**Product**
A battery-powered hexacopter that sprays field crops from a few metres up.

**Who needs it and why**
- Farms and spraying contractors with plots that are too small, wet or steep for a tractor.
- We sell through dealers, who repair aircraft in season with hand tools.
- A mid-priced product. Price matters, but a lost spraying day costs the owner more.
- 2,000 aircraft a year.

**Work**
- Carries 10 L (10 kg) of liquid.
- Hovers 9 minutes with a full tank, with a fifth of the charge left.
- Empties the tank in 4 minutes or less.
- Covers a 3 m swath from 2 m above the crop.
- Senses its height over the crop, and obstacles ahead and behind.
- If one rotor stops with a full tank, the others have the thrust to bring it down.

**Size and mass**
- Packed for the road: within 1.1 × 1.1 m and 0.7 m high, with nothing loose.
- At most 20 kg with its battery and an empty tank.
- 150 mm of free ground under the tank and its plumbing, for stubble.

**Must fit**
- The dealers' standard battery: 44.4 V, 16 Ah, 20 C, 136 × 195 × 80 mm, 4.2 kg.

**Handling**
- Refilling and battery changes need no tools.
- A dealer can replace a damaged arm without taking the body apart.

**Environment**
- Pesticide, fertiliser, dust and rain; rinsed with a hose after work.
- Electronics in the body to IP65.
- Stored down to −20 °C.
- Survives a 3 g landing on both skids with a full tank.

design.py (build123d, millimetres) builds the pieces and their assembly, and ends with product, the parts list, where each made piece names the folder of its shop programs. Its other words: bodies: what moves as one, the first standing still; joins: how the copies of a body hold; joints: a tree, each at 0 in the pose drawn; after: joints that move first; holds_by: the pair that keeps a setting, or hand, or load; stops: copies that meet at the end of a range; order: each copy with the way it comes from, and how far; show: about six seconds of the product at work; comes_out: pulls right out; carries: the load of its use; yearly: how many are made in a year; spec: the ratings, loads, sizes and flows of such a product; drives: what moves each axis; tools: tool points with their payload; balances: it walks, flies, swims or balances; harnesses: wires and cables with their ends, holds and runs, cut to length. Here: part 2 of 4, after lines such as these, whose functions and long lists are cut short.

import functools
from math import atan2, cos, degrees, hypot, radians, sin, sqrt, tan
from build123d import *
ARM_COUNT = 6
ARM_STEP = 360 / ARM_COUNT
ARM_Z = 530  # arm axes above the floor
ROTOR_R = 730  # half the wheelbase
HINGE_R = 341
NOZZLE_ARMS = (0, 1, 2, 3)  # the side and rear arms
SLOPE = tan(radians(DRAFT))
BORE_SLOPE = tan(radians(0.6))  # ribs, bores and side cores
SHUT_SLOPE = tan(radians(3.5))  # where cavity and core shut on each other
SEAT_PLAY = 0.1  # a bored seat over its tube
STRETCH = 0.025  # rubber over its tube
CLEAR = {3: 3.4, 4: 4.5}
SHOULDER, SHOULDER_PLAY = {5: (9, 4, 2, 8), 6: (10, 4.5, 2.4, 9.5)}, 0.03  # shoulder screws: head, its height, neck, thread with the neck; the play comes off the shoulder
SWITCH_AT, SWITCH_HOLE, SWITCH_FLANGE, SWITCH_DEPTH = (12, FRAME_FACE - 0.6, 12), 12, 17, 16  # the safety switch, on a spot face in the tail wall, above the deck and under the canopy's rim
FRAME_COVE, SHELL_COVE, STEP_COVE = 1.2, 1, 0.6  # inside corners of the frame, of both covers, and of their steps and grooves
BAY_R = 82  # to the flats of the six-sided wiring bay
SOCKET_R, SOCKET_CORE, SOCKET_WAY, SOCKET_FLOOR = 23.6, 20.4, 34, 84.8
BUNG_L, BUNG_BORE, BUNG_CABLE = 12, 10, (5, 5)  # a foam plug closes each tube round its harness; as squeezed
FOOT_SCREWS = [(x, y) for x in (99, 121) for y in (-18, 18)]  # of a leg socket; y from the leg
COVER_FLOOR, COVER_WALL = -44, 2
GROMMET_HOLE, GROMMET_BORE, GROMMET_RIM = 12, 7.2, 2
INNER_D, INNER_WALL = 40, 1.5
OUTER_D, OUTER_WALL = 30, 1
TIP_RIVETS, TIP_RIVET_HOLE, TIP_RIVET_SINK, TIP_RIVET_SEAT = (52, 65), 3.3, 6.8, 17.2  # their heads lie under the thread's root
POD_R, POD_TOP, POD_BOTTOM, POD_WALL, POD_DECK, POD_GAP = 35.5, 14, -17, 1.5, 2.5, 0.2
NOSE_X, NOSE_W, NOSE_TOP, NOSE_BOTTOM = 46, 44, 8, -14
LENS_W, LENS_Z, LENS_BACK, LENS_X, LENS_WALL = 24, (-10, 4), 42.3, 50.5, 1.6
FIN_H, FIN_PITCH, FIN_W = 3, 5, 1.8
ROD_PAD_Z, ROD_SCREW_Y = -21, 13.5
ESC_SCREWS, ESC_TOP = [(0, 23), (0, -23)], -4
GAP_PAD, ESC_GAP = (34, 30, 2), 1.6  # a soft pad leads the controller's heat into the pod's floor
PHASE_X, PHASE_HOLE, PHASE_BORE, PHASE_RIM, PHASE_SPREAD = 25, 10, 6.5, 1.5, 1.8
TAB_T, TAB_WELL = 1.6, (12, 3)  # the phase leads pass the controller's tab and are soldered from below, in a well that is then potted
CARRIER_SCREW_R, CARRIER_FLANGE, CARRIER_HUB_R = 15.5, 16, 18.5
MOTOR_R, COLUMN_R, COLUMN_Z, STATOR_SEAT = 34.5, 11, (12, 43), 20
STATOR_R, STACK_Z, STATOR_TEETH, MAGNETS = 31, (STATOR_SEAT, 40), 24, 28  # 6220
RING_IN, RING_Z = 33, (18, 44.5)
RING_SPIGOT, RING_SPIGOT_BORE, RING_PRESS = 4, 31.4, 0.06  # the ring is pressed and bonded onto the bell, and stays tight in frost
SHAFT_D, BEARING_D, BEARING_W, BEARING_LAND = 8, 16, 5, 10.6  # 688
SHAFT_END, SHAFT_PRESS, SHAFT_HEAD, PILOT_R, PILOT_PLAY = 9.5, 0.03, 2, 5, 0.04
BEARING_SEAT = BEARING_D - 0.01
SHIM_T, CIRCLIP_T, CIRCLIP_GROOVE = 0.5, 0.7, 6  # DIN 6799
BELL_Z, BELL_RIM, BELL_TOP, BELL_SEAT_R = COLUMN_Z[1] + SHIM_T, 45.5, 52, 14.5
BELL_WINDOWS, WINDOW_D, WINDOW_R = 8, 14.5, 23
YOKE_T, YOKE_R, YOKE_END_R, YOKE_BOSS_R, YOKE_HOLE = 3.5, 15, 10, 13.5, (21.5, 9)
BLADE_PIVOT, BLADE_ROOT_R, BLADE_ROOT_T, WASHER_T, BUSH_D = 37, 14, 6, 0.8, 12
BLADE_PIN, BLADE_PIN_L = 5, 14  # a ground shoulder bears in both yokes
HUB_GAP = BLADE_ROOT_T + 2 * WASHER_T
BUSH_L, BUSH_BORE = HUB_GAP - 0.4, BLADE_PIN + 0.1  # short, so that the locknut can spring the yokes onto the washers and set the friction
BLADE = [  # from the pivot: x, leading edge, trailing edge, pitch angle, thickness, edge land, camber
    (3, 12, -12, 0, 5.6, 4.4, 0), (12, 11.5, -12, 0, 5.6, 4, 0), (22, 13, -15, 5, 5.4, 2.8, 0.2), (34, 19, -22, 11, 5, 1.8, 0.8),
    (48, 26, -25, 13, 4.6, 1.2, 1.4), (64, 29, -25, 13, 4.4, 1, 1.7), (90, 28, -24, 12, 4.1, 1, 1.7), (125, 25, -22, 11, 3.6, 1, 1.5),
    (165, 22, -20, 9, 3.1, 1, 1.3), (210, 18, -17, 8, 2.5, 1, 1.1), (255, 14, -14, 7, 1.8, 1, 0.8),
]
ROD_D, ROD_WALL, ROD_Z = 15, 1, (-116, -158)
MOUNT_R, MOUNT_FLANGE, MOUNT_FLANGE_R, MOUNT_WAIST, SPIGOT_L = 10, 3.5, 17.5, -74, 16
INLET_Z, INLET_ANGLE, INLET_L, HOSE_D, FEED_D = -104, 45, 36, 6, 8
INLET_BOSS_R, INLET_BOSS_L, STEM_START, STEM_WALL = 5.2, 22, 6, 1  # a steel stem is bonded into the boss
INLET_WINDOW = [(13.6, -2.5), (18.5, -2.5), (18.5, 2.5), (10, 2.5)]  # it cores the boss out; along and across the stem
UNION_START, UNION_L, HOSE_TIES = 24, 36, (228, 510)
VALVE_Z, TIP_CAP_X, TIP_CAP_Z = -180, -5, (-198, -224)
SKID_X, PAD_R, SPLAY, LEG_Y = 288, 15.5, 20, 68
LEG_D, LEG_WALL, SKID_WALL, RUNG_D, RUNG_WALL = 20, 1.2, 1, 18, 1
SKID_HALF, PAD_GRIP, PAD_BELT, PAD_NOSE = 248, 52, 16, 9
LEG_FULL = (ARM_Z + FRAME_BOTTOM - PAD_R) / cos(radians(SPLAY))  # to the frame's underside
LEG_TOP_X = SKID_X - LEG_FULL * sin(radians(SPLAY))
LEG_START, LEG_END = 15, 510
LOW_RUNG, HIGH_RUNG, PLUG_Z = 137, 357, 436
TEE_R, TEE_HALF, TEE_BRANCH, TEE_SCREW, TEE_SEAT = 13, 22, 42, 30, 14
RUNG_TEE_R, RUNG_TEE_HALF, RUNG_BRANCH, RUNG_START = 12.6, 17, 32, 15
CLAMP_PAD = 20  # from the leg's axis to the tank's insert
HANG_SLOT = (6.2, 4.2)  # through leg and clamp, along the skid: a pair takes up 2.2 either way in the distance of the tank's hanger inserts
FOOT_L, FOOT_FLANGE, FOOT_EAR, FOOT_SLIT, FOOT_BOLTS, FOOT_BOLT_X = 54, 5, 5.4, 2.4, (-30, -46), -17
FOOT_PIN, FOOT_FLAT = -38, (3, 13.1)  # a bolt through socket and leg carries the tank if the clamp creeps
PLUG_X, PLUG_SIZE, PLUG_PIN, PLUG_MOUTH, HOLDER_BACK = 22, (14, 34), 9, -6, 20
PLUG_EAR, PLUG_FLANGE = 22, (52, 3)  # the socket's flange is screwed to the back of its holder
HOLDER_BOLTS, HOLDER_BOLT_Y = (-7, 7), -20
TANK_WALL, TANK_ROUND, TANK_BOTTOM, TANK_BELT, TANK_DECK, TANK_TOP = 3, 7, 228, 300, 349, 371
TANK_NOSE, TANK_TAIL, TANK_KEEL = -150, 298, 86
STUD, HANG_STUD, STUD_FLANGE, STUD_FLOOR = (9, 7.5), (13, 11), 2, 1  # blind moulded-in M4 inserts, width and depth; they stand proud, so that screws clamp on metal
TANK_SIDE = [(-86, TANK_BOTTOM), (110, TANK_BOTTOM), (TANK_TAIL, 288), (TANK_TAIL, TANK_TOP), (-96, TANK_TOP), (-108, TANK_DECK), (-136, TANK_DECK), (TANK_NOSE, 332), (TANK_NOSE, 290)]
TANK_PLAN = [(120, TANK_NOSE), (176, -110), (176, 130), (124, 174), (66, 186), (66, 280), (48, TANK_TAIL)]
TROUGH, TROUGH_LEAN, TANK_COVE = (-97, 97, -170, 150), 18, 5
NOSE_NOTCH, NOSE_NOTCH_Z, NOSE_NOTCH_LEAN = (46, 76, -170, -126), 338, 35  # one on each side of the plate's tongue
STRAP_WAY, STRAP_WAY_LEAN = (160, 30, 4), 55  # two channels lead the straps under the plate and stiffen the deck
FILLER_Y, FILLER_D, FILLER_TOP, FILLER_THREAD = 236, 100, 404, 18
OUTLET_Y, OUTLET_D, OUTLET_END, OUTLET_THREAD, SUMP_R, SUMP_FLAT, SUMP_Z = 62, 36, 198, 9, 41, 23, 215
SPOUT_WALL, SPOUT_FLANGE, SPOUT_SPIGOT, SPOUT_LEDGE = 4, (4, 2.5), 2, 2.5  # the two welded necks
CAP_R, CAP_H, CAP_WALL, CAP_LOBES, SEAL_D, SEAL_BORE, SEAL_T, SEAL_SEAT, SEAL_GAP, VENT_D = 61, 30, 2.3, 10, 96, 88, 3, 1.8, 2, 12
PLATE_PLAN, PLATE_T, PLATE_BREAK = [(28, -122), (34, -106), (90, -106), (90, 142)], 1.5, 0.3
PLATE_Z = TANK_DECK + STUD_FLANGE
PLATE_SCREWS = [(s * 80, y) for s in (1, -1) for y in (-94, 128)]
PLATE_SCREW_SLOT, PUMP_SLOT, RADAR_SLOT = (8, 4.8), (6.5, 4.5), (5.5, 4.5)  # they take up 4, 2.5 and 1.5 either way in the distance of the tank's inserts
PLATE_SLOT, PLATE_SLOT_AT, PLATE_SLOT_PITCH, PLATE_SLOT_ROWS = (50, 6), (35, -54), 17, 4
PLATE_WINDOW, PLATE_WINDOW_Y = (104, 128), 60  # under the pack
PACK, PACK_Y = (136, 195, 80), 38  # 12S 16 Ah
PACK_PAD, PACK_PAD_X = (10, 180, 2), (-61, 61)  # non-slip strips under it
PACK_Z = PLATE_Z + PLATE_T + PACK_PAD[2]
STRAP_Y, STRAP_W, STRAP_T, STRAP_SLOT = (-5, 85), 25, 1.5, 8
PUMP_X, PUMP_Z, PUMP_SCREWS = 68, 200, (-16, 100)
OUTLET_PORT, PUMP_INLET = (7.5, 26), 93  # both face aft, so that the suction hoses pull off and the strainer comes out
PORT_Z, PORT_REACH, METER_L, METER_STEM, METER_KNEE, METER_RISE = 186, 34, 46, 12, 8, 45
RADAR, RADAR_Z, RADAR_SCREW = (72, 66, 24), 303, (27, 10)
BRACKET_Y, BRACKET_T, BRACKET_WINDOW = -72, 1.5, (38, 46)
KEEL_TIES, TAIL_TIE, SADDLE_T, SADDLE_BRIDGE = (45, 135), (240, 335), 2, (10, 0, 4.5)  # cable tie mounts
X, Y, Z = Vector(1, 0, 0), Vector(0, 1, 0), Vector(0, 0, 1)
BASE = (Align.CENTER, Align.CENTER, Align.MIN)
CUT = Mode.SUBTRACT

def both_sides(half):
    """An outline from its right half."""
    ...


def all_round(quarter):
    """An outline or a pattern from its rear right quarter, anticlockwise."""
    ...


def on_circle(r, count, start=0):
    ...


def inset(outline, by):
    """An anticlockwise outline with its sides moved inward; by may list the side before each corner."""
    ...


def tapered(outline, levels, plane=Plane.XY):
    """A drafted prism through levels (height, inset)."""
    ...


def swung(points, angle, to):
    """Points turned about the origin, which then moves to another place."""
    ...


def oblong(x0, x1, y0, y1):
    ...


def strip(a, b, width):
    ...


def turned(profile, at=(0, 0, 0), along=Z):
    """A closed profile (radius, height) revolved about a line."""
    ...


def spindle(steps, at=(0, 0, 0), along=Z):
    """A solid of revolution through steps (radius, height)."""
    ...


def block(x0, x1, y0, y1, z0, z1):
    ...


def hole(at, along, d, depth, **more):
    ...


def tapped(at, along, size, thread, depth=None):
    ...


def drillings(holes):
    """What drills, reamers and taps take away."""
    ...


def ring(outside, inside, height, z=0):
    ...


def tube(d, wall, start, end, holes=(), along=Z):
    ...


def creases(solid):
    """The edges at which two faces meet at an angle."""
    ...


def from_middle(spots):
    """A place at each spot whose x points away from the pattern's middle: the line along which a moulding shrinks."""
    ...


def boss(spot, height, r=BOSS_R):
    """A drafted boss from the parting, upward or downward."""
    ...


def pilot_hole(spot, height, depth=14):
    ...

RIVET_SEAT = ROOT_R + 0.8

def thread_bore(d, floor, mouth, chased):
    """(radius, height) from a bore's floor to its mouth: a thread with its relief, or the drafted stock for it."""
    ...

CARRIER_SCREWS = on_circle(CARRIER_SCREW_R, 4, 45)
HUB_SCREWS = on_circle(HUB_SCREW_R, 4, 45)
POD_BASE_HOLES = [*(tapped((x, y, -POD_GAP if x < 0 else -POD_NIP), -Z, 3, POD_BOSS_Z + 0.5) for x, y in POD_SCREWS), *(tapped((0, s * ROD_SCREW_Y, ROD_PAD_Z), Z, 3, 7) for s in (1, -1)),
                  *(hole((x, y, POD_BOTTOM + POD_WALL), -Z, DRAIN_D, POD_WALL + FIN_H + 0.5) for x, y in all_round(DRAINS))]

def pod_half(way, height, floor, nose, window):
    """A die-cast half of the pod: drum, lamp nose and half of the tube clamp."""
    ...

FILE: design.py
def make_pod_base(drilled=True):
    """Its finned floor cools the controller."""
    casting = pod_half(-1, -POD_BOTTOM, POD_WALL, -NOSE_BOTTOM, LENS_Z[0])
    with BuildPart() as base:
        add(casting)
        for k in range(-5, 6):
            y = k * FIN_PITCH
            reach = sqrt((POD_R - 5) ** 2 - y * y)
            add(tapered(strip((-reach, y), (reach, y), FIN_W), [(POD_BOTTOM - FIN_H, 0.3), (POD_BOTTOM, 0)]))
        with BuildSketch(Plane.XY.offset(POD_BOTTOM)):
            SlotCenterToCenter(2 * ROD_SCREW_Y, 9, rotation=90)
            with PolarLocations(ROD_SCREW_Y, 2):  # these steady the drop rod along the arm
                Circle(3)
        extrude(amount=ROD_PAD_Z - POD_BOTTOM, taper=5)
        if drilled:
            add(drillings(POD_BASE_HOLES), mode=CUT)
    return base.part


def make_lamp_lens():
    """Its flange lies behind the nose's wall."""
    window = inset(oblong(-LENS_W / 2, LENS_W / 2, *LENS_Z), 0.1)
    with BuildPart() as room:
        add(tapered(window, [(LENS_BACK, 1.5), (NOSE_X + 1, 1.7), (LENS_X - LENS_WALL, 2.8)], Plane.YZ))
        fillet([e for e in room.edges() if all(abs(e.center().X - x) > 0.1 for x in (LENS_BACK, NOSE_X + 1))], LENS_WALL / 2)
    with BuildPart() as lens:
        add(tapered(window, [(LENS_BACK, -1.2), (LENS_BACK + 1.5, -1.1)], Plane.YZ))
        add(tapered(window, [(LENS_BACK + 1.5, 0), (NOSE_X + 1, 0.1), (LENS_X, 1.6)], Plane.YZ))
        fillet(lens.faces().filter_by(Plane.YZ).sort_by(Axis.X)[1].inner_wires()[0].edges(), STEP_COVE)
        add(room.part, mode=CUT)
    return lens.part


COLUMN_BORE, LEAD_IN = 14, 0.3
CARRIER_HOLES = [*(tapped((x, y, POD_TOP), Z, 3, STATOR_SEAT - POD_TOP + 1) for x, y in CARRIER_SCREWS), hole((PHASE_X, 0, POD_TOP), Z, PHASE_HOLE + 2 * PHASE_RIM + 1, STATOR_SEAT - POD_TOP + 1)]
BELL_HOLES = [*(tapped((x, y, BELL_TOP), -Z, 3, BELL_TOP - BELL_Z + 1) for x, y in HUB_SCREWS), *(hole((x, y, BELL_Z), Z, WINDOW_D, 10) for x, y in on_circle(WINDOW_R, BELL_WINDOWS))]


def make_stator_carrier():
    low, high = COLUMN_Z
    seat, bore, c = BEARING_SEAT / 2, COLUMN_BORE / 2, LEAD_IN
    with BuildPart() as carrier:
        with BuildSketch(Plane.XZ):
            Polygon((seat + c, low), (COLUMN_R - c, low), (COLUMN_R, low + c), (COLUMN_R, POD_TOP), (MOTOR_R - c, POD_TOP), (MOTOR_R, POD_TOP + c),
                    (MOTOR_R, CARRIER_FLANGE - c), (MOTOR_R - c, CARRIER_FLANGE), (CARRIER_HUB_R, CARRIER_FLANGE),
                    (CARRIER_HUB_R, STATOR_SEAT), (COLUMN_R, STATOR_SEAT), (COLUMN_R, high - c), (COLUMN_R - c, high), (seat + c, high), (seat, high - c), (seat, high - BEARING_W),
                    (bore, high - BEARING_W), (bore, low + BEARING_W), (seat, low + BEARING_W), (seat, low + c), align=None)
        revolve()
        add(drillings(CARRIER_HOLES), mode=CUT)
    return carrier.part


BELL_SPIGOT_R, BELL_LOW = RING_IN + RING_PRESS / 2, RING_Z[1] - RING_SPIGOT


def make_rotor_bell():
    with BuildPart() as bell:
        with BuildSketch(Plane.XZ):
            Polygon((SHAFT_D / 2, BELL_Z), (RING_SPIGOT_BORE, BELL_Z), (RING_SPIGOT_BORE, BELL_LOW), (BELL_SPIGOT_R - LEAD_IN, BELL_LOW), (BELL_SPIGOT_R, BELL_LOW + LEAD_IN),
                    (BELL_SPIGOT_R, RING_Z[1]), (MOTOR_R, RING_Z[1]), (MOTOR_R, BELL_RIM), (BELL_SEAT_R, BELL_TOP), (SHAFT_D / 2 + LEAD_IN, BELL_TOP), (SHAFT_D / 2, BELL_TOP - LEAD_IN), align=None)
        revolve()
        add(drillings(BELL_HOLES), mode=CUT)
    return bell.part


GROOVE_TOP = COLUMN_Z[0] - SHIM_T
GROOVE_W = CIRCLIP_T + 0.05


def make_rotor_shaft():
    """The head carries the lift and centres the hub; the clip's groove lies under the lower bearing."""
    r, tight = SHAFT_D / 2, (SHAFT_D + SHAFT_PRESS) / 2
    with BuildPart() as shaft:
        add(spindle([(r - LEAD_IN, SHAFT_END), (r, SHAFT_END + LEAD_IN), (r, COLUMN_Z[1]), (tight, BELL_Z), (tight, BELL_TOP), (PILOT_R - PILOT_PLAY / 2, BELL_TOP), (PILOT_R - PILOT_PLAY / 2, BELL_TOP + SHAFT_HEAD)]))
        add(turned(oblong(CIRCLIP_GROOVE / 2, r + 1, GROOVE_TOP - GROOVE_W, GROOVE_TOP)), mode=CUT)
    return shaft.part


def make_hub_yoke():
    """Two of these, boss to boss, make a hub."""
    lean = (YOKE_R - YOKE_END_R) / BLADE_PIVOT
    mid, end = [(x + r * lean, r * sqrt(1 - lean ** 2)) for x, r in ((0, YOKE_R), (BLADE_PIVOT, YOKE_END_R))]
    with BuildPart() as yoke:
        with BuildSketch():
            Circle(YOKE_R)
            Polygon(*all_round([end, mid]), align=None)
            with PolarLocations(BLADE_PIVOT, 2):
                Circle(YOKE_END_R)
        extrude(amount=YOKE_T)
        Cylinder(YOKE_BOSS_R, YOKE_T + HUB_GAP / 2, align=BASE)
        Hole(PILOT_R)
        with Locations(*HUB_SCREWS):
            Hole(CLEAR[3] / 2)
        with PolarLocations(YOKE_HOLE[0], 2):
            Hole(YOKE_HOLE[1] / 2)
        with PolarLocations(BLADE_PIVOT, 2):
            Hole(BLADE_PIN / 2)
    return yoke.part


def make_blade_bush():
    return ring(BUSH_D, BUSH_BORE, BUSH_L)


def aerofoil(x, lead, trail, pitch, thick, land, camber):
    stations = [(0, 0), (0.08, 0.6), (0.3, 1), (0.55, 0.83), (0.8, 0.42), (1, 0)]  # share of the chord, share of the thickness
    sides = []
    for s in (1, -1):
        points = []
        for u, full in stations:
            y = lead + (trail - lead) * u
            points.append(Vector(x, y, y * tan(radians(pitch)) + 4 * camber * u * (1 - u) + s * (land + (thick - land) * full) / 2))
        sides.append(Edge.make_spline(points, parameters=[u for u, _ in stations]))
    return Wire([sides[0], Edge.make_line(sides[0] @ 1, sides[1] @ 1), sides[1], Edge.make_line(sides[1] @ 0, sides[0] @ 0)])


def make_blade_ccw():
    with BuildPart() as blade:
        add(Solid.make_loft([aerofoil(*row) for row in BLADE]))
        add([boss((0, 0), s * BLADE_ROOT_T / 2, BLADE_ROOT_R) for s in (1, -1)])
        Hole(BUSH_D / 2 + 0.1)
    return blade.part


def make_blade_cw():
    other_hand = make_blade_ccw()
    with BuildPart() as blade:
        add(other_hand)
        mirror(about=Plane.XZ, mode=Mode.REPLACE)
    return blade.part


INLET_WAY = Vector(-sin(radians(INLET_ANGLE)), 0, cos(radians(INLET_ANGLE)))
MOUNT_HOLES = [*(hole(Z * INLET_Z + INLET_WAY * INLET_BOSS_L, -INLET_WAY, d, INLET_BOSS_L - end) for d, end in ((HOSE_D - 2 * STEM_WALL, 2), (HOSE_D + SEAT_PLAY, STEM_START))),
               *(hole((0, s * ROD_SCREW_Y, ROD_PAD_Z), -Z, CLEAR[3], MOUNT_FLANGE + 0.5) for s in (1, -1))]
ROD_BORE = ROD_D / 2 - ROD_WALL


def mount_cores(past=0):
    """The mount's dry hollow from above and its wet passage from below."""
    low = ROD_Z[0] - SPIGOT_L
    return [spindle([*((7.5 + (z - ROD_PAD_Z) * SLOPE, z) for z in (ROD_PAD_Z + past, MOUNT_WAIST + 3)), (4.6, MOUNT_WAIST - 2), (4.3, INLET_Z + 13)]), spindle([(4.2 + (low - z) * SLOPE, z) for z in (low - past, INLET_Z + 9)])]


def make_rod_mount(drilled=True):
    """The liquid enters by the slanted stem and runs down inside the rod."""
    under = ROD_PAD_Z - MOUNT_FLANGE
    with BuildPart() as mount:
        add(spindle([(MOUNT_FLANGE_R, ROD_PAD_Z), (MOUNT_FLANGE_R, under - 1)]))
        add(tapered(oblong(-20, 20, under, 0), [(x, abs(x) * BORE_SLOPE) for x in (-20, 0, 20)], Plane.XZ), mode=Mode.INTERSECT)
        add(spindle([(MOUNT_R, ROD_PAD_Z), (MOUNT_R - 0.7, MOUNT_WAIST), (ROD_D / 2, MOUNT_WAIST - 4), (ROD_D / 2, ROD_Z[0] + 0.3), (ROD_BORE - 0.05, ROD_Z[0]),
                     (ROD_BORE - 0.05, ROD_Z[0] - SPIGOT_L + 0.6), (ROD_BORE - 0.6, ROD_Z[0] - SPIGOT_L)]))
        add(spindle([(INLET_BOSS_R, 0), (INLET_BOSS_R, INLET_BOSS_L - 0.2), (1, INLET_BOSS_L)], Z * INLET_Z, INLET_WAY))
        add(tapered(swung(INLET_WINDOW, 90 + INLET_ANGLE, (0, INLET_Z)), [(y, -abs(y) * SLOPE) for y in (-6, 0, 6)], Plane.XZ), mode=CUT)
        add(mount_cores(), mode=CUT)
        if drilled:
            add(drillings(MOUNT_HOLES), mode=CUT)
    return mount.part


def make_inlet_stem():
    return tube(HOSE_D, STEM_WALL, STEM_START, INLET_L)


def make_drop_rod():
    return tube(ROD_D, ROD_WALL, ROD_Z[1], ROD_Z[0])


# ---- Landing gear: z runs up the leg, x outward, y along the skid
LEG_HOLES = [*(hole((LEG_D / 2, 0, z), -X, d, LEG_D + 1) for z, d in ((TEE_SCREW, 3.1), (LOW_RUNG, 3.1), (HIGH_RUNG, HANG_SLOT[1]))), hole((0, LEG_D / 2, LEG_FULL + FOOT_PIN), -Y, 3.1, LEG_D + 1)]
SKID_HOLES = [hole((LEG_D / 2, y, 0), -X, 3.1, LEG_D + 1) for y in (-LEG_Y, LEG_Y)]
RUNG_HALF = LEG_Y - RUNG_START
SKID_TEE_HOLES = [hole(-Y * TEE_HALF, Y, LEG_D + SEAT_PLAY, 2 * TEE_HALF + 1), hole(Z * TEE_BRANCH, -Z, LEG_D + SEAT_PLAY, TEE_BRANCH - LEG_START),
                  *(hole((TEE_SEAT, 0, z), -X, 3.2, 2 * TEE_SEAT + 1) for z in (0, TEE_SCREW))]
RUNG_BORES = [hole(Z * RUNG_TEE_HALF, -Z, LEG_D + SEAT_PLAY, 2 * RUNG_TEE_HALF + 1), hole(Y * RUNG_BRANCH, -Y, RUNG_D + SEAT_PLAY, RUNG_BRANCH - RUNG_START)]
RUNG_TEE_HOLES = [*RUNG_BORES, hole(X * TEE_SEAT, -X, 3.2, 2 * TEE_SEAT + 1)]


def make_leg():
    drilled = tube(LEG_D, LEG_WALL, LEG_START, LEG_END, LEG_HOLES)
    with BuildPart() as leg:
        add(drilled)
        with BuildSketch(Plane.YZ), Locations((0, HIGH_RUNG)):
            SlotOverall(*HANG_SLOT)
        extrude(amount=LEG_D, both=True, mode=CUT)
    return leg.part


def make_skid():
    return tube(LEG_D, SKID_WALL, -SKID_HALF, SKID_HALF, SKID_HOLES, Y)


def make_rung():
    return tube(RUNG_D, RUNG_WALL, -RUNG_HALF, RUNG_HALF, along=Y)


def seat_core(d, mouth, along, floor=0, past=0):
    """A tube's seat as moulded, a little under size; below a floor it goes on narrower."""
    r = lambda z: d / 2 - 0.1 - (mouth - z) * SLOPE
    inner = [(d / 2 - 3.3, 0), (d / 2 - 3, floor)] if floor else []
    return spindle([*inner, (r(floor), floor), (r(mouth + past), mouth + past)], along=along)


def barrel(r, start, end, along):
    return spindle([(r - 0.8, start), (r, start + 1.5), (r, end - 1.5), (r - 0.8, end)], along=along)


def screw_pad(side, z=0, r=3.6):
    return spindle([(r + 1, LEG_D / 2), (r, TEE_SEAT)], Z * z, side)


def skid_tee_cores(past=0):
    return [seat_core(LEG_D, TEE_HALF, Y, past=past), seat_core(LEG_D, TEE_HALF, -Y, past=past), seat_core(LEG_D, TEE_BRANCH, Z, LEG_START, past)]


def make_skid_tee(drilled=True):
    with BuildPart() as tee:
        add([barrel(TEE_R, -TEE_HALF, TEE_HALF, Y), barrel(TEE_R - 0.3, 0, TEE_BRANCH, Z), *(screw_pad(side, z) for side in (X, -X) for z in (0, TEE_SCREW))])
        gusset = both_sides([(TEE_HALF - 2, TEE_R - 1), (TEE_R - 2, TEE_SCREW + 2)])
        add(tapered(gusset, [(-2, 0.2), (0, 0), (2, 0.2)], Plane.YZ))
        add(skid_tee_cores(), mode=CUT)
        if drilled:
            add(drillings(SKID_TEE_HOLES), mode=CUT)
    return tee.part


def collar_cores(past=0):
    return [seat_core(LEG_D, RUNG_TEE_HALF, way, past=past) for way in (Z, -Z)]


def rung_tee_cores(past=0):
    return [*collar_cores(past), seat_core(RUNG_D, RUNG_BRANCH, Y, RUNG_START, past)]


def rung_tee_barrels():
    return [barrel(RUNG_TEE_R, -RUNG_TEE_HALF, RUNG_TEE_HALF, Z), barrel(RUNG_D / 2 + 2.2, 0, RUNG_BRANCH, Y)]


def make_rung_tee(drilled=True):
    with BuildPart() as tee:
        add([*rung_tee_barrels(), screw_pad(X), screw_pad(-X)])
        add(rung_tee_cores(), mode=CUT)
        if drilled:
            add(drillings(RUNG_TEE_HOLES), mode=CUT)
    return tee.part


def make_tank_clamp(drilled=True):
    """The upper rung's tee, with a pad that the tank is bolted to."""
    with BuildPart() as clamp:
        add([*rung_tee_barrels(), screw_pad(X, r=5), spindle([(7, 8), (6.5, CLAMP_PAD)], along=-X)])
        add(tapered(oblong(-1.5, 1.5, -15, 15), [(-CLAMP_PAD + 1, [0.2, 10, 0.2, 10]), (-11, 0)], Plane.YZ))
        add(rung_tee_cores(), mode=CUT)
        for face in (TEE_SEAT, -CLAMP_PAD):
            with BuildSketch(Plane((0, 0, 0), Y, X * face).offset(LEG_D / 2 - 1)):
                SlotOverall(*HANG_SLOT)
            extrude(amount=abs(face), taper=-degrees(BORE_SLOPE), mode=CUT)
        if drilled:
            add(drillings(RUNG_BORES), mode=CUT)
    return clamp.part


def make_skid_pad():
    bore = LEG_D / 2 * (1 - STRETCH)
    with BuildPart() as pad:
        with BuildSketch(Plane.XZ):
            with BuildLine():
                Polyline((0, PAD_NOSE), (0, 0), (bore, 0), (bore, 1 - PAD_GRIP), (bore + 0.6, -PAD_GRIP), (bore + 2.4, -PAD_GRIP), (PAD_R, -PAD_BELT), (PAD_R, -4))
                RadiusArc((PAD_R, -4), (PAD_R - PAD_NOSE - 4, PAD_NOSE), -PAD_NOSE - 4)
                Line((PAD_R - PAD_NOSE - 4, PAD_NOSE), (0, PAD_NOSE))
            make_face()
        revolve()
    return pad.part


LEVEL = Plane(Rot(0, SPLAY, 0))  # the frame's underside, seen from a leg socket
FOOT_PLAN = oblong(93.5 - LEG_TOP_X, 127 - LEG_TOP_X, -24, 24)
FOOT_HOLES = [hole(-Z * FOOT_L, Z, LEG_D + SEAT_PLAY, FOOT_L - LEG_FULL + LEG_END), *(hole((FOOT_BOLT_X, -FOOT_EAR - 1, z), Y, 3.2, 2 * FOOT_EAR + 2) for z in FOOT_BOLTS),
              *(hole(LEVEL.from_local_coords((x - LEG_TOP_X, y, 0)), -LEVEL.z_dir, CLEAR[3], FOOT_FLANGE + 1) for x, y in FOOT_SCREWS), hole((0, TEE_SEAT + 1, FOOT_PIN), -Y, 3.2, 2 * TEE_SEAT + 2)]


def ear_face(z, half=FOOT_EAR):
    """Half the width over a leg socket's clamp ears, or over its flats."""
    return half + (z + FOOT_L) * BORE_SLOPE


def flange_notch():
    """It frees the clamp ears from the flange."""
    return tapered(oblong(-30, -14, -10, 10), [(z, -z * SHUT_SLOPE) for z in (FOOT_BOLTS[0] + 7, 12)])


def make_leg_socket(drilled=True):
    """A slit barrel on a slanted flange; two screws draw the ears together."""
    seat = LEG_END - LEG_FULL
    with BuildPart() as socket:
        add(tapered([(x * cos(radians(SPLAY)), y) for x, y in FOOT_PLAN], [(-15, 0.5), (10, 0)]))
        split(bisect_by=LEVEL.offset(-FOOT_FLANGE))
        add(spindle([(TEE_R - 0.2, -FOOT_L), (TEE_R + 0.5, 10)]))
        add(tapered(oblong(FOOT_BOLT_X - 4.5, -8, -FOOT_EAR, FOOT_EAR), [(-FOOT_L, 0), (10, FOOT_EAR - ear_face(10))]))
        add(tapered(all_round([FOOT_FLAT]), [(-FOOT_L, 0), (10, -ear_face(10, 0))]))
        add(flange_notch(), mode=CUT)
        split(bisect_by=LEVEL, keep=Keep.BOTTOM)
        add(spindle([(LEG_D / 2 - 0.1, -FOOT_L), (LEG_D / 2 - 0.55, seat), (LEG_D / 2 - 1.4, seat + 0.6), (LEG_D / 2 - 1.65, 12)]), mode=CUT)
        add(tapered(oblong(-30, -5, -FOOT_SLIT / 2, FOOT_SLIT / 2), [(-FOOT_L, -0.2), (FOOT_BOLTS[0] + 9, 0.2)]), mode=CUT)
        if drilled:
            add(drillings(FOOT_HOLES), mode=CUT)
    return socket.part


PLUG_WINDOW = oblong(PLUG_X - PLUG_SIZE[0] / 2, PLUG_X + PLUG_SIZE[0] / 2, -PLUG_SIZE[1] / 2, PLUG_SIZE[1] / 2)
HOLDER_HOLES = [RUNG_BORES[0], *(hole((-FOOT_EAR - 1, HOLDER_BOLT_Y, z), X, 3.2, 2 * FOOT_EAR + 2) for z in HOLDER_BOLTS)]


def make_plug_holder(drilled=True):
    """A frame for the battery socket on a slit collar, which two screws draw onto the leg."""
    with BuildPart() as holder:
        add(barrel(RUNG_TEE_R, -RUNG_TEE_HALF, RUNG_TEE_HALF, Z))
        add(tapered(PLUG_WINDOW, [(y, abs(y) * BORE_SLOPE - 3.4) for y in (-HOLDER_BACK, 0, -PLUG_MOUTH)], Plane.XZ))
        add([spindle([(3.4 - abs(y) * BORE_SLOPE, y) for y in (PLUG_MOUTH, 0, HOLDER_BACK)], (PLUG_X, 0, s * PLUG_EAR), Y) for s in (1, -1)])
        add([Plane((PLUG_X, 0, s * PLUG_EAR), z_dir=Y) * pilot_hole((0, 0), HOLDER_BACK) for s in (1, -1)], mode=CUT)
        add(tapered(oblong(-FOOT_EAR, FOOT_EAR, -13, 13), [(-y, (HOLDER_BOLT_Y - y) * BORE_SLOPE) for y in (-8, HOLDER_BOLT_Y - 4.5)], Plane.XZ))
        add(tapered(oblong(-FOOT_SLIT / 2, FOOT_SLIT / 2, -20, 20), [(5, 0.2), (6 - HOLDER_BOLT_Y, -0.2)], Plane.XZ), mode=CUT)
        add(tapered(PLUG_WINDOW, [(y, -abs(y) * BORE_SLOPE - 0.05) for y in (-HOLDER_BACK, 0, -PLUG_MOUTH)], Plane.XZ), mode=CUT)
        add(collar_cores(), mode=CUT)
        if drilled:
            add(drillings(HOLDER_HOLES), mode=CUT)
    return holder.part


# ---- Tank
LADDERS = [Rot(0, 0, turn) * Pos(SKID_X, 0, PAD_R) * Rot(0, -SPLAY, 0) for turn in (0, 180)]
LEGS = [ladder * Pos(0, y, 0) for ladder in LADDERS for y in (-LEG_Y, LEG_Y)]


def facing(at, way):
    """A place whose z points that way: a screw's head stands on this side of at."""
    return Plane(at, z_dir=way).location


def tank_flank(z):
    """The tank's upper sides lie parallel to the legs."""
    return SKID_X - (z - PAD_R) * tan(radians(SPLAY)) - (CLAMP_PAD + STUD_FLANGE) / cos(radians(SPLAY))


HANG_STUDS = [leg * facing((-CLAMP_PAD - STUD_FLANGE, 0, HIGH_RUNG), X) for leg in LEGS]
PLATE_STUDS = [Pos(x, y, TANK_DECK) for x, y in PLATE_SCREWS]
PUMP_STUDS = [facing((s * PUMP_X, y, TANK_BOTTOM), -Z) for s in (1, -1) for y in PUMP_SCREWS]
RADARS = [Plane((0, TANK_NOSE - STUD_FLANGE, RADAR_Z), X, -Y).location, Plane((0, TANK_TAIL + STUD_FLANGE, RADAR_Z + 12), -X, Y).location,
          Plane((0, BRACKET_Y, TANK_BOTTOM - STUD_FLANGE - BRACKET_T), -X, -Z).location]
RADAR_SPOTS = [(s * RADAR_SCREW[0], RADAR_SCREW[1]) for s in (1, -1)]
RADAR_STUDS = [radar * Pos(x, y, -STUD_FLANGE) for radar in RADARS[:2] for x, y in RADAR_SPOTS]
GROUND_STUDS = [RADARS[2] * Pos(x, y, -STUD_FLANGE - BRACKET_T) for x, y in RADAR_SPOTS]
STERN = Vector(0, *TANK_SIDE[2]) - Vector(0, *TANK_SIDE[1])
TIE_STUDS = [*(Plane(Vector(s * KEEL_TIES[0], *TANK_SIDE[1]) + STERN * (KEEL_TIES[1] - TANK_SIDE[1][0]) / STERN.Y, -STERN, STERN.cross(X)).location for s in (1, -1)),
             Plane((-TANK_PLAN[4][0], *TAIL_TIE), -Z, -X).location]
STUDS = [*PLATE_STUDS, *PUMP_STUDS, *RADAR_STUDS, *GROUND_STUDS, *TIE_STUDS]
MOULDED_IN = [*((stud, HANG_STUD) for stud in HANG_STUDS), *((stud, STUD) for stud in STUDS)]
FILLER_NECK, OUTLET_NECK = (FILLER_D, FILLER_TOP - TANK_TOP), (OUTLET_D, SUMP_Z - OUTLET_END)
NECK_SEATS = [Pos(0, FILLER_Y, TANK_TOP), facing((0, OUTLET_Y, SUMP_Z), -Z)]
TANK_HOLES = [hole(seat.position, -seat.z_axis.direction, d - 2 * SPOUT_SPIGOT, TANK_WALL + 2) for seat, d in zip(NECK_SEATS, (FILLER_D, OUTLET_D))]


def dent(outline, floor, lean, height, wall):
    """A hollow in the tank's top with leaning sides, grown by wall."""
    wider = wall * tan(radians(45 - lean / 2))
    return tapered(outline, [(floor - wall + z, -wider - z * tan(radians(lean))) for z in (0, height)])


def tank_hull(wall):
    """The faceted body, drawn in by wall all round."""
    front = both_sides([(TANK_KEEL, TANK_BOTTOM), (tank_flank(TANK_BELT), TANK_BELT), (tank_flank(TANK_TOP), TANK_TOP)])
    (x0, x1, y0, y1), (length, width, depth) = NOSE_NOTCH, STRAP_WAY
    with BuildPart() as hull:
        with BuildSketch(Plane.XZ):
            Polygon(*inset(front, wall), align=None)
        extrude(amount=TANK_TAIL + 1, both=True)
        with BuildSketch(Plane.YZ):
            Polygon(*inset(TANK_SIDE, wall), align=None)
        extrude(amount=SKID_X, both=True, mode=Mode.INTERSECT)
        with BuildSketch():
            Polygon(*inset(both_sides(TANK_PLAN), wall), align=None)
        extrude(amount=FILLER_TOP, mode=Mode.INTERSECT)
        add(dent(oblong(*TROUGH), TANK_DECK, TROUGH_LEAN, 30, wall), mode=CUT)  # the battery lies between two rails
        add([dent(oblong(*span, y0, y1), NOSE_NOTCH_Z, NOSE_NOTCH_LEAN, TANK_DECK - NOSE_NOTCH_Z + 1, wall) for span in ((x0, x1), (-x1, -x0))], mode=CUT)
        add([dent(oblong(-length / 2, length / 2, y - width / 2, y + width / 2), TANK_DECK - depth, STRAP_WAY_LEAN, depth + 1, wall) for y in STRAP_Y], mode=CUT)
        fillet([e for e in hull.part.edges() if e.is_interior], TANK_COVE + wall)
        fillet(creases(hull.part), TANK_ROUND - wall)
    return hull.part


def stud_seat(size, wall=0):
    """An insert's outside, with the waist that anchors it or, with a wall, the plastic that closes over it."""
    d, depth = size
    with BuildPart() as seat:
        waist = [(d / 2, -1.5), (d / 2 - 1, -2.5), (d / 2 - 1, -3.5), (d / 2, -4.5)] if not wall else []
        add(spindle([(d / 2 + wall, STUD_FLANGE), *waist, (d / 2 + wall, -depth - wall)]))
        fillet(seat.edges().sort_by(Axis.Z)[0], 1 + wall)
    return seat.part


def tank_form(wall=0):
    """The tank's outside or, with a wall, the room in it."""
    hull, seats = tank_hull(wall), {size: stud_seat(size, wall) for size in (STUD, HANG_STUD)}
    with BuildPart() as form:
        add([hull, spindle([(SUMP_FLAT - wall * 0.4, SUMP_Z + wall), (SUMP_R - wall * 0.4, TANK_BOTTOM + wall + 2)], (0, OUTLET_Y))])
        add([stud * seats[size] for stud, size in MOULDED_IN], mode=CUT)
    return form.part


def make_tank():
    outside, room = tank_form(), tank_form(TANK_WALL)
    with BuildPart() as tank:
        add(outside)
        add(room, mode=CUT)
        add(drillings(TANK_HOLES), mode=CUT)
    return tank.part


def neck_bore(d, depth):
    return d / 2 - SPOUT_WALL - depth * BORE_SLOPE


def neck(d, height, chased=True):
    """Spin-welded into the tank by its spigot and flange; its outside is moulded with draft and turned."""
    r, (wide, thick), ledge = d / 2, SPOUT_FLANGE, d / 2 - SPOUT_WALL - SPOUT_LEDGE
    with BuildPart() as part:
        with BuildSketch(Plane.XZ):
            Polygon((neck_bore(d, height), 0), (ledge, 0), (ledge, -TANK_WALL), (r - SPOUT_SPIGOT - 0.5, -TANK_WALL), (r - SPOUT_SPIGOT, 0.5 - TANK_WALL), (r - SPOUT_SPIGOT, 0), (r + wide, 0),
                    (r + wide, thick), (r if chased else r + height * BORE_SLOPE, thick), (r, height), (neck_bore(d, 0), height), align=None)
        revolve()
    return part.part


def make_filler_neck():
    return neck(*FILLER_NECK)


def make_outlet_neck():
    return neck(*OUTLET_NECK)

def make_filler_cap(chased=True):
    """z = 0 is the face that presses the seal; a threaded skirt stands inside the lobed grip."""
    low, bore, seat = CAP_WALL - CAP_H, FILLER_D / 2, SEAL_D / 2 - 0.3
    grip = lambda by, z: Wire([Edge.make_spline([Vector(CAP_R - by - 3 * (k % 2), 0, z).rotate(Axis.Z, 180 * k / CAP_LOBES) for k in range(2 * CAP_LOBES + 1)], tangents=[Y, Y])])
    with BuildPart() as cap:
        add(Solid.make_loft([grip(0, low), grip(0.7, CAP_WALL)]))
        add(Solid.make_loft([grip(CAP_WALL - 0.3, low - 1), grip(CAP_WALL + 0.4, 0)]), mode=CUT)
        add(turned([(bore + 2.5, -FILLER_THREAD), (bore + 2.7, 0), (seat - 0.03, 0), (seat, -SEAL_SEAT), *thread_bore(FILLER_D, -SEAL_SEAT, -FILLER_THREAD, chased)]))
        with PolarLocations(0, CAP_LOBES // 2):
            add(tapered(strip((14, 0), (CAP_R - 10, 0), 2), [(CAP_WALL, 0), (CAP_WALL + 1.5, 0.3)]))
        Hole(VENT_D / 2)
    return cap.part


def make_cap_seal():
    return ring(SEAL_D, SEAL_BORE, SEAL_T)


def make_battery_plate(chamfered=True):
    """Its edges are broken on both sides, for hands and straps."""
    with BuildPart() as plate:
        with BuildSketch() as plan:
            Polygon(*both_sides(PLATE_PLAN), align=None)
            fillet(plan.vertices(), 5)
            for s in (1, -1):
                with Locations((s * PLATE_SLOT_AT[0], PLATE_SLOT_AT[1])), GridLocations(1, PLATE_SLOT_PITCH, 1, PLATE_SLOT_ROWS):
                    SlotOverall(*PLATE_SLOT, rotation=s * 35, mode=CUT)
                with Locations(*[(s * (PACK[0] + STRAP_SLOT - 1) / 2, y) for y in (-68, *STRAP_Y)]):
                    SlotOverall(STRAP_W + STRAP_SLOT + 1, STRAP_SLOT, rotation=90, mode=CUT)
            with Locations((0, PLATE_WINDOW_Y)):
                RectangleRounded(*PLATE_WINDOW, 12, mode=CUT)
        extrude(amount=PLATE_T)
        if chamfered:
            chamfer([e for side in plate.faces().filter_by(Plane.XY) for e in side.edges()], PLATE_BREAK)
        with BuildSketch(), Locations(*from_middle(PLATE_SCREWS)):
            SlotOverall(*PLATE_SCREW_SLOT)
        extrude(amount=PLATE_T, mode=CUT)
    return plate.part


def make_radar_plate():
    """It backs the ground radar where that reaches past the tank's keel."""
    with BuildPart() as plate:
        with BuildSketch():
            RectangleRounded(110, RADAR[1] + 6, 6)
            RectangleRounded(*BRACKET_WINDOW, 6, mode=CUT)  # behind the radar
            with Locations(*RADAR_SPOTS):
                SlotOverall(*RADAR_SLOT, mode=CUT)
        extrude(amount=BRACKET_T)
    return plate.part


# ---- Bought parts
def make_screw(kind, d, length):
    head, high, key = {"ISO4762": (1.5 * d + 1, d, d - 1 + 0.5 * (d == 3)), "ISO7380": (1.9 * d, 0.55 * d, (d + 1) / 2), "TAPPING": (5.5, 2.4, 2)}[kind]
    dome = {"ISO4762": [(head / 2, 0.9 * high), (0.45 * head, high)]}.get(kind, [(head / 2, 0.3 * high), (0.4 * head, 0.75 * high), (0.25 * head, high)])
    point = 0.8 * d if kind == "TAPPING" else 0.12 * d
    with BuildPart() as screw:
        add(spindle([(max(d / 2 - point, 0.3), -length), (d / 2, point - length), (d / 2, 0), (head / 2, 0), *dome]))
        with BuildSketch(Plane.XY.offset(high)):
            RegularPolygon(key / 2, 6, major_radius=False)
        extrude(amount=-0.55 * high, mode=CUT)
    return screw.part


def make_rivet():
    """As set, through the hinge and the tube's wall."""
    grip = RIVET_SEAT - INNER_D / 2 + INNER_WALL + 0.05
    with BuildPart() as rivet:
        add(spindle([(1, -grip - 4.2), (1.6, -grip - 3), (2.15, -grip - 1.2), (2.1, -grip - 0.1), (1.5, -grip), (1.5, 0), (3.15, 0), (3.15, 0.45), (2, 1.1), (1, 1.3), (1, 0.4)]))
    return rivet.part


def make_sunk_rivet():
    """As set, through the hinge's tip and the outer tube's wall."""
    grip = TIP_RIVET_SEAT - OUTER_D / 2 + OUTER_WALL + 0.1
    with BuildPart() as rivet:
        add(spindle([(1, -grip - 4.4), (1.7, -grip - 3.2), (2.3, -grip - 1.3), (2.2, -grip - 0.15), (1.6, -grip), (1.6, -1.05), (3.35, 0), (3.35, 0.15), (1, 0.25)]))
    return rivet.part


def make_shoulder_screw(d, length):
    """Its thread is one size under its shoulder."""
    (head, high, neck, tail), shoulder, r = SHOULDER[d], (d - SHOULDER_PLAY) / 2, (d - 1) / 2
    with BuildPart() as screw:
        add(spindle([(r - 0.5, -length - tail), (r, 0.5 - length - tail), (r, -length - neck), (r - 0.5, -length - neck), (r - 0.5, -length), (shoulder, -length), (shoulder, 0),
                     (head / 2, 0), (head / 2, high - 0.5), (head / 2 - 0.5, high)]))
        with BuildSketch(Plane.XY.offset(high)):
            RegularPolygon(d / 4, 6, major_radius=False)
        extrude(amount=-0.55 * high, mode=CUT)
    return screw.part


def make_o_ring(bore, cord):
    with BuildPart() as o_ring:
        Torus((bore + cord) / 2, cord / 2)
    return o_ring.part


def make_locknut(d):
    flats, steel, high = {3: (5.5, 2.4, 4), 4: (7, 3.2, 5), 5: (8, 4.7, 6.2)}[d]
    with BuildPart() as nut:
        with BuildSketch():
            RegularPolygon(flats / 2, 6, major_radius=False)
        extrude(amount=steel)
        Cylinder(flats / 2 - 0.3, high, align=BASE)
        Hole(d / 2)
    return nut.part


def make_circlip():
    with BuildPart() as clip:
        with BuildSketch():
            Circle(CIRCLIP_GROOVE)
            Circle(CIRCLIP_GROOVE / 2, mode=CUT)
            Rectangle(10, 5.2, align=(Align.MIN, Align.CENTER), mode=CUT)
        extrude(amount=CIRCLIP_T)
    return clip.part


def make_stator():
    low, high = STACK_Z
    with BuildPart() as stator:
        with BuildSketch(Plane.XY.offset(low)):
            Circle(21)
            with PolarLocations(25.3, STATOR_TEETH):
                Rectangle(10, 2.6)
            with PolarLocations(STATOR_R - 0.8, STATOR_TEETH):
                Rectangle(1.2, 6.4)
        extrude(amount=high - low)
        with Locations((0, 0, (low + high) / 2)), PolarLocations(25.3, STATOR_TEETH):
            Box(7.6, 5.2, high - low + 5)
        add(spindle([(COLUMN_R + 0.6, STATOR_SEAT), (COLUMN_R + 0.03, STATOR_SEAT + 0.6), (COLUMN_R + 0.03, high)]), mode=CUT)
    return stator.part


def make_magnet_ring():
    with BuildPart() as magnets:
        add(turned([(RING_IN, RING_Z[0]), (MOTOR_R, RING_Z[0]), (MOTOR_R, RING_Z[1]), (RING_IN + LEAD_IN, RING_Z[1]), (RING_IN, RING_Z[1] - LEAD_IN)]))
        with Locations((0, 0, sum(STACK_Z) / 2)), PolarLocations(STATOR_R + 1.4, MAGNETS):
            Box(2, 5.6, STACK_Z[1] - STACK_Z[0])
    return magnets.part


ESC_LEAD, TAB_UNDER = (-22, 0, -6.5), ESC_TOP - TAB_T - TAB_WELL[1]
PHASE_SPOTS = [(PHASE_X + x, y) for x, y in on_circle(PHASE_SPREAD, 3)]
TAB_SPOTS = [(PHASE_X + x, y) for x, y in on_circle(PHASE_SPREAD + 1, 3)]


def make_motor_controller():
    """Potted, with two ears, a tab for the phase leads and the lamp's board."""
    floor = POD_BOTTOM + POD_WALL + ESC_GAP
    with BuildPart() as esc:
        add([block(ESC_LEAD[0], 18, -17, 17, floor, POD_GAP - 2), block(-4, 4, -27, 27, POD_GAP - 2, POD_GAP), block(18, 38, -9, 9, TAB_UNDER, ESC_TOP), block(38, 40, -9, 9, TAB_UNDER, 2)])
        with Locations((PHASE_X, 0, TAB_UNDER)):
            Cylinder(TAB_WELL[0] / 2, TAB_WELL[1], align=BASE, mode=CUT)
        with Locations(*TAB_SPOTS):
            Hole(1.25)
        with Locations(*ESC_SCREWS):
            Hole(CLEAR[3] / 2)
    return esc.part


def make_phase_potting():
    with BuildPart() as potting:
        Cylinder(TAB_WELL[0] / 2, TAB_WELL[1], align=BASE)
    return potting.part


def make_thermal_pad():
    with BuildPart() as pad:
        Box(*GAP_PAD, align=BASE)
    return pad.part


def make_nozzle_body():
    """The knob holds the diaphragm of the drip valve."""
    top = ROD_Z[1]
    with BuildPart() as body:
        add([spindle([(9.5, top + 12), (9.5, top - 5), (8, top - 7), (8, VALVE_Z - 6)]), spindle([(8, VALVE_Z), (8, TIP_CAP_Z[0] - 10)], X * TIP_CAP_X)])
        add(spindle([(9, -6), (11, 0), (11, 10), (15.5, 11), (15.5, 23), (10, 25), (9, 36)], Z * VALVE_Z, -X))
        add(block(-14, -8, -3.5, 3.5, top + 1, top + 9))
        with Locations(Plane((-17, 0, VALVE_Z), z_dir=X)), PolarLocations(15.5, 8):
            Box(2, 3, 11)
        add([spindle([(ROD_D / 2 + 0.05, top + 12), (ROD_D / 2 + 0.05, top), (4, top), (4, VALVE_Z - 3)]), spindle([(3, VALVE_Z + 3), (3, TIP_CAP_Z[0] - 10)], X * TIP_CAP_X)], mode=CUT)
    return body.part


def make_nozzle_cap():
    """Its slit is set across the line of flight on every arm."""
    top, end = TIP_CAP_Z
    with BuildPart() as cap:
        add(spindle([(13, top), (13, top - 15), (11, end + 5), (6, end + 4), (5, end)]))
        add(tapered(oblong(-2, 2, -16, 16), [(end + 3, 0.4), (top - 3, 0)]))
        add(spindle([(8, top), (8, top - 10), (3, top - 10), (1, end + 3), (1, end)]), mode=CUT)
        add(block(-6, 6, -0.6, 0.6, end, end + 2), mode=CUT)
    return cap.part


def push_in(at, way, d, start, end):
    """A push-in port's barrel and collar."""
    r = d / 2 + 3.3
    return spindle([(r - 1, start), (r, start + 2), (r, end - 4), (r - 2, end - 3.5), (r - 2, end - 1.5), (r - 0.3, end - 1.5), (r - 0.3, end)], at, way)


def make_hose_union():
    half = UNION_L / 2
    with BuildPart() as union:
        add([push_in((0, 0, half), way, HOSE_D, 0, half) for way in (Z, -Z)])
        Hole(2)
        Cylinder(HOSE_D / 2 - 0.045, INLET_L - UNION_START, align=BASE, mode=CUT)
    return union.part


BRANCH_REACH = 21


def make_hose_tee():
    with BuildPart() as tee:
        add([push_in((0, 0, 0), X, HOSE_D, 0, BRANCH_REACH), push_in((0, 0, 0), -X, HOSE_D, 0, BRANCH_REACH), push_in((0, 0, 0), -Z, FEED_D, 4, BRANCH_REACH + 2)])
        add([block(-7, 7, -7, 7, -7, 8), block(-4, 4, -16, -7, 5, 8)])
        add([spindle([(2, -BRANCH_REACH), (2, BRANCH_REACH)], along=X), spindle([(2.5, -3), (2.5, BRANCH_REACH + 2)], along=-Z)], mode=CUT)
        with Locations((0, -12)):
            Hole(1.6)
    return tee.part


def make_tank_outlet():
    """A union nut with its seal, round a body with a strainer, an empty-tank float and a port to each pump."""
    ports = [(s * OUTLET_PORT[0], 0, PORT_Z) for s in (1, -1)]
    with BuildPart() as outlet:
        add(spindle([(OUTLET_D / 2 + 3, OUTLET_END + OUTLET_THREAD), (OUTLET_D / 2 + 3, OUTLET_END - 3), (9, OUTLET_END - 4), (9, PORT_Z - 9), (5, PORT_Z - 11), (5, PORT_Z - 16)]))
        add([push_in(port, Y, FEED_D, -5, OUTLET_PORT[1]) for port in ports])
        add(spindle([(OUTLET_D / 2, OUTLET_END), (OUTLET_D / 2, OUTLET_END + OUTLET_THREAD)]), mode=CUT)
        add(spindle([(8.5, OUTLET_END), (7.5, OUTLET_END + 26)]))
        with Locations((0, 0, OUTLET_END + 13)), PolarLocations(7, 6):
            Box(6, 3, 18, mode=CUT)
        add([spindle([(6, PORT_Z - 5), (6, OUTLET_END + 24)]), spindle([(2.8, -OUTLET_PORT[0]), (2.8, OUTLET_PORT[0])], Z * PORT_Z, X)], mode=CUT)
        add([spindle([(3, -3), (3, OUTLET_PORT[1])], port, Y) for port in ports], mode=CUT)
    return outlet.part


PUMP_NOSE, PUMP_TAIL = -8, OUTLET_Y + 18
PUMP_SOCKET = (0, PUMP_TAIL + 2, 4)  # M8
PUMP_ROTOR = [(2.5, -5), (2.5, -3), (18, -3), (18, 16), (2.5, 16), (2.5, 46)]


def make_pump_case():
    """Motor can, crank case and valve head, with the inlet aft and a delivery port to each side; z from the shaft."""
    foot, port = TANK_BOTTOM - STUD_FLANGE - PUMP_Z, Vector(0, OUTLET_Y, PORT_Z - PUMP_Z)
    with BuildPart() as case:
        add(spindle([(20, PUMP_NOSE), (23, PUMP_NOSE + 3), (23, 20), (15, 23), (15, OUTLET_Y - 14)], along=Y))
        with BuildSketch(Plane.XZ.offset(-PUMP_TAIL)):
            RectangleRounded(38, 44, 9)
        extrude(amount=32)
        with BuildSketch(Plane.XZ.offset(-PUMP_SOCKET[1])):  # the valve head's screws and the socket
            with GridLocations(26, 32, 2, 2):
                Circle(2.8)
            with Locations((0, PUMP_SOCKET[2])):
                Circle(5)
        extrude(amount=2)
        add([push_in(port, Y, FEED_D, 15, PUMP_INLET - OUTLET_Y), *(push_in(port, way, FEED_D, 15, PORT_REACH) for way in (X, -X))])
        add(spindle([(2.8, 0), (2.8, PUMP_INLET - OUTLET_Y)], port, Y), mode=CUT)
        add(block(-8, 8, PUMP_SCREWS[0] - 6, PUMP_SCREWS[1] + 6, foot - 4.5, foot))
        with BuildSketch(Plane.XY.offset(foot)), Locations(*[(0, y) for y in PUMP_SCREWS]):
            SlotOverall(*PUMP_SLOT, rotation=90)
        extrude(amount=-4.5, mode=CUT)
        add([spindle([(3, 0), (3, PORT_REACH - METER_STEM), (FEED_D / 2, PORT_REACH - METER_STEM), (FEED_D / 2, PORT_REACH)], port, way) for way in (X, -X)], mode=CUT)
        add(spindle([(2.53, -5.1), (2.53, -3.5), (19, -3.5), (19, 16.5), (2.53, 16.5), (2.53, 29.5), (9, 29.5), (9, 38.5), (2.53, 38.5), (2.53, 46.1)], along=Y), mode=CUT)
    return case.part


def make_pump_rotor():
    with BuildPart() as rotor:
        add([spindle(PUMP_ROTOR, along=Y), spindle([(6.5, 30), (6.5, 38)], (1.5, 0, 0), Y)])  # the eccentric works the diaphragm
    return rotor.part


def make_blanking_plug():
    with BuildPart() as plug:
        add(spindle([(FEED_D / 2 + 0.03, -METER_STEM), (FEED_D / 2 + 0.03, 0), (5, 0), (5, 7)]))
    return plug.part


METER_WAY = X.rotate(Axis.Y, -METER_RISE)


def make_flow_meter():
    """Its angled stem goes into the pump's outlet."""
    knee = X * METER_KNEE
    with BuildPart() as meter:
        add(spindle([(FEED_D / 2 + 0.03, -METER_STEM), (FEED_D / 2 + 0.03, 0), (6, 0), (6, METER_KNEE + 4)], along=X))
        add([spindle([(5.5, 0), (7, 7), (11, 9), (11, 26), (6, 28)], knee, METER_WAY), push_in(knee, METER_WAY, FEED_D, 27, METER_L)])
        add([spindle([(2.8, -METER_STEM), (2.8, METER_KNEE + 1)], along=X), spindle([(3, 0), (3, METER_L)], knee, METER_WAY)], mode=CUT)
    return meter.part


RADAR_PLUG, RADAR_SEAT, RADAR_WELL = (0, RADAR[1] / 2 + 6, 11), 10, (8.5, 8)


def make_radar():
    with BuildPart() as radar:
        with BuildSketch():
            RectangleRounded(*RADAR[:2], 11)
        extrude(amount=RADAR[2])
        chamfer(radar.edges().group_by(Axis.Z)[-1], 3)
        add(spindle([(6, 20), (6, RADAR_PLUG[1] - 4), (4, RADAR_PLUG[1])], Z * RADAR_PLUG[2], Y))
        for slot, z in ((RADAR_SLOT, 0), (RADAR_WELL, RADAR_SEAT)):
            with BuildSketch(Plane.XY.offset(z)), Locations(*RADAR_SPOTS):
                SlotOverall(*slot)
            extrude(amount=RADAR[2], mode=CUT)
    return radar.part


def make_case(length, width, height, corner=3):
    with BuildPart() as case:
        with BuildSketch():
            RectangleRounded(length, width, corner)
        extrude(amount=height)
        chamfer(case.edges().group_by(Axis.Z)[-1], 1.5)
    return case.part


def make_battery_pad():
    with BuildPart() as pad:
        Box(*PACK_PAD, align=BASE)
    return pad.part


def make_strap():
    """It passes over the pack and under the plate."""
    height = PACK_Z + PACK[2] - PLATE_Z
    with BuildPart() as strap:
        with BuildSketch(Plane.XZ), Locations((0, height / 2)):
            RectangleRounded(PACK[0] + 2 * STRAP_T, height + 2 * STRAP_T, STRAP_T)
            Rectangle(PACK[0], height, mode=CUT)
        extrude(amount=STRAP_W / 2, both=True)
    return strap.part


PLUG_L, SOCKET_L, PLUG_NOSE, CONTACT_D = 24, 32, (11, 15), 8


def plug_nose(play=0):
    """Round at the plus end and square at the other, so that it enters one way only."""
    r = PLUG_NOSE[0] / 2 + play
    with BuildPart() as nose:
        with BuildSketch(Plane.XZ):
            with Locations((0, PLUG_PIN)):
                Circle(r)
                Rectangle(2 * r, 2 * PLUG_PIN + r, align=(Align.CENTER, Align.MAX))
        extrude(amount=-PLUG_NOSE[1] - play)
    return nose.part


def make_battery_plug():
    """The pack's half is live: its sprung sleeves lie sunk in the nose. Ribs give a hand its grip."""
    nose = plug_nose()
    with BuildPart() as plug:
        with BuildSketch(Plane.XZ):
            RectangleRounded(*PLUG_SIZE, 3)
        extrude(amount=PLUG_L)
        with BuildSketch(*(Plane.XZ.offset(PLUG_L - 5 * k) for k in range(4))):
            RectangleRounded(PLUG_SIZE[0] + 1, PLUG_SIZE[1] + 3, 3)
        extrude(amount=-2)
        add(nose)
        add([spindle([(CONTACT_D / 2 - 0.01, 0), (CONTACT_D / 2 - 0.01, PLUG_NOSE[1])], Z * z, Y) for z in (PLUG_PIN, -PLUG_PIN)], mode=CUT)
    return plug.part


def make_battery_socket():
    """The aircraft's half: its pins stand back in a shroud."""
    shroud = plug_nose(0.1)
    with BuildPart() as socket:
        with BuildSketch(Plane.XZ):
            RectangleRounded(*PLUG_SIZE, 3)
        extrude(amount=-SOCKET_L)
        with BuildSketch(Plane.XZ.offset(PLUG_MOUTH - HOLDER_BACK)):
            SlotOverall(PLUG_FLANGE[0], PLUG_SIZE[0], rotation=90)
            with GridLocations(1, 2 * PLUG_EAR, 1, 2):
                Circle(1.6, mode=CUT)
        extrude(amount=-PLUG_FLANGE[1])
        add(shroud, mode=CUT)
        add([spindle([(CONTACT_D / 2 - 1, 2), (CONTACT_D / 2, 3), (CONTACT_D / 2, PLUG_NOSE[1] + 1)], Z * z, Y) for z in (PLUG_PIN, -PLUG_PIN)])
    return socket.part


def make_grommet(hole_d, bore, panel, rim):
    r = hole_d / 2
    with BuildPart() as grommet:
        add(spindle([(r + rim, -rim), (r + rim, 0), (r, 0), (r, panel), (r + rim, panel), (r + rim, panel + rim)]))
        Hole(bore / 2)
    return grommet.part


def make_cable_bung():
    """It fills the hole in the bay's wall and swells behind it into the tube."""
    neck, body, step = SOCKET_WAY / 2 + 0.2, INNER_D / 2 - INNER_WALL + 0.2, SOCKET_FLOOR - BAY_R
    with BuildPart() as bung:
        add(spindle([(neck, 0), (neck, 1), (body, step), (body, BUNG_L)], along=X))
        add(spindle([(BUNG_BORE / 2, 0), (BUNG_BORE / 2, BUNG_L)], (0, *BUNG_CABLE), X), mode=CUT)
    return bung.part


def make_tie_mount():
    x, _, top = SADDLE_BRIDGE
    with BuildPart() as mount:
        add([block(-5, x, -5, 5, 0, SADDLE_T), block(x - 3, x + 3, -5, 5, 0, top)])
        add(block(x - 5, x + 3, -2.5, 2.5, 0, top - 1.5), mode=CUT)
        Hole(CLEAR[4] / 2)
    return mount.part


def make_tank_insert(size):
    """Closed at its inner end; its knurl is left plain"""
    blank = stud_seat(size)
    with BuildPart() as insert:
        add(blank)
        add(spindle([(2, STUD_FLANGE), (2, STUD_FLOOR - size[1])]), mode=CUT)
    return insert.part


def make_breather():
    """A membrane under its hood passes air and no water."""
    r = GROMMET_HOLE / 2
    with BuildPart() as breather:
        add(spindle([(r + 1, -5), (r + 2, -4), (r + 2, 0), (r + 0.2, 0), (r + 0.2, COVER_WALL), (r + 1, COVER_WALL), (r - 0.5, COVER_WALL + 3)]))
        add([spindle([(3, -3.5), (3, COVER_WALL + 3)]), *(spindle([(1, -r - 2), (1, r + 2)], Z * -2, side) for side in (X, Y))], mode=CUT)
    return breather.part


def make_safety_switch():
    """A sealed push-button; z = 0 is the seat of its flange."""
    r, rim = SWITCH_HOLE / 2, SWITCH_FLANGE / 2
    with BuildPart() as switch:
        add(spindle([(r, -SWITCH_DEPTH), (r, 0), (rim, 0), (rim, 1.5), (rim - 0.5, 2), (5, 2), (5, 3), (4.5, 3.5)]))
    return switch.part


def make_vent():
    with BuildPart() as vent:
        add(spindle([(VENT_D / 2 - 0.5, -6), (VENT_D / 2 + 1, 0), (VENT_D / 2 + 0.2, 0), (VENT_D / 2 + 0.2, CAP_WALL), (11, CAP_WALL), (10, CAP_WALL + 5)]))
        add([spindle([(2, -6), (2, CAP_WALL + 3.5)]), spindle([(1, -12), (1, 12)], Z * (CAP_WALL + 2), X)], mode=CUT)
    return vent.part


def make_filler_strainer():
    """It hangs by its rim on the ledge in the neck."""
    r = FILLER_D / 2 - SPOUT_WALL - SPOUT_LEDGE - 0.3
    with BuildPart() as basket:
        add(spindle([(r + 2, 2), (r + 2, 0), (r, 0), (r, -6), (r - 8, -60)]))
        add(spindle([(r - 1.5, 2), (r - 1.5, -6), (r - 9.3, -58.5)]), mode=CUT)
        with Locations((0, 0, -34)), PolarLocations(r - 5, 8):
            Box(16, 18, 40, mode=CUT)  # mesh panels
    return basket.part


# ---- Places
BODY = Pos(0, 0, ARM_Z)
ARMS = [BODY * Rot(0, 0, k * ARM_STEP) for k in range(ARM_COUNT)]
HINGES = [arm * Pos(HINGE_R, 0, 0) for arm in ARMS]
PODS = [arm * Pos(ROTOR_R, 0, 0) for arm in ARMS]
HUBS = [pod * Rot(0, 0, 90) for pod in PODS]
BLADE_PIVOTS = [hub * Rot(0, 0, turn) * Pos(BLADE_PIVOT, 0, 0) for hub in HUBS for turn in (0, 180)]
RODS = [PODS[k] for k in NOZZLE_ARMS]
FLIP, OUTWARD = Rot(180, 0, 0), Rot(0, 90, 0)
RUNG_ENDS = [Location(), FLIP] * 2  # each tee's branch points at the other leg
FEET = [leg * Pos(0, 0, LEG_FULL) for leg in LEGS]
CROSS_BOLTS = [foot * facing(Z * FOOT_PIN, side) for foot, side in zip(FEET, [-Y, Y] * 2)]  # their heads face away from the other leg
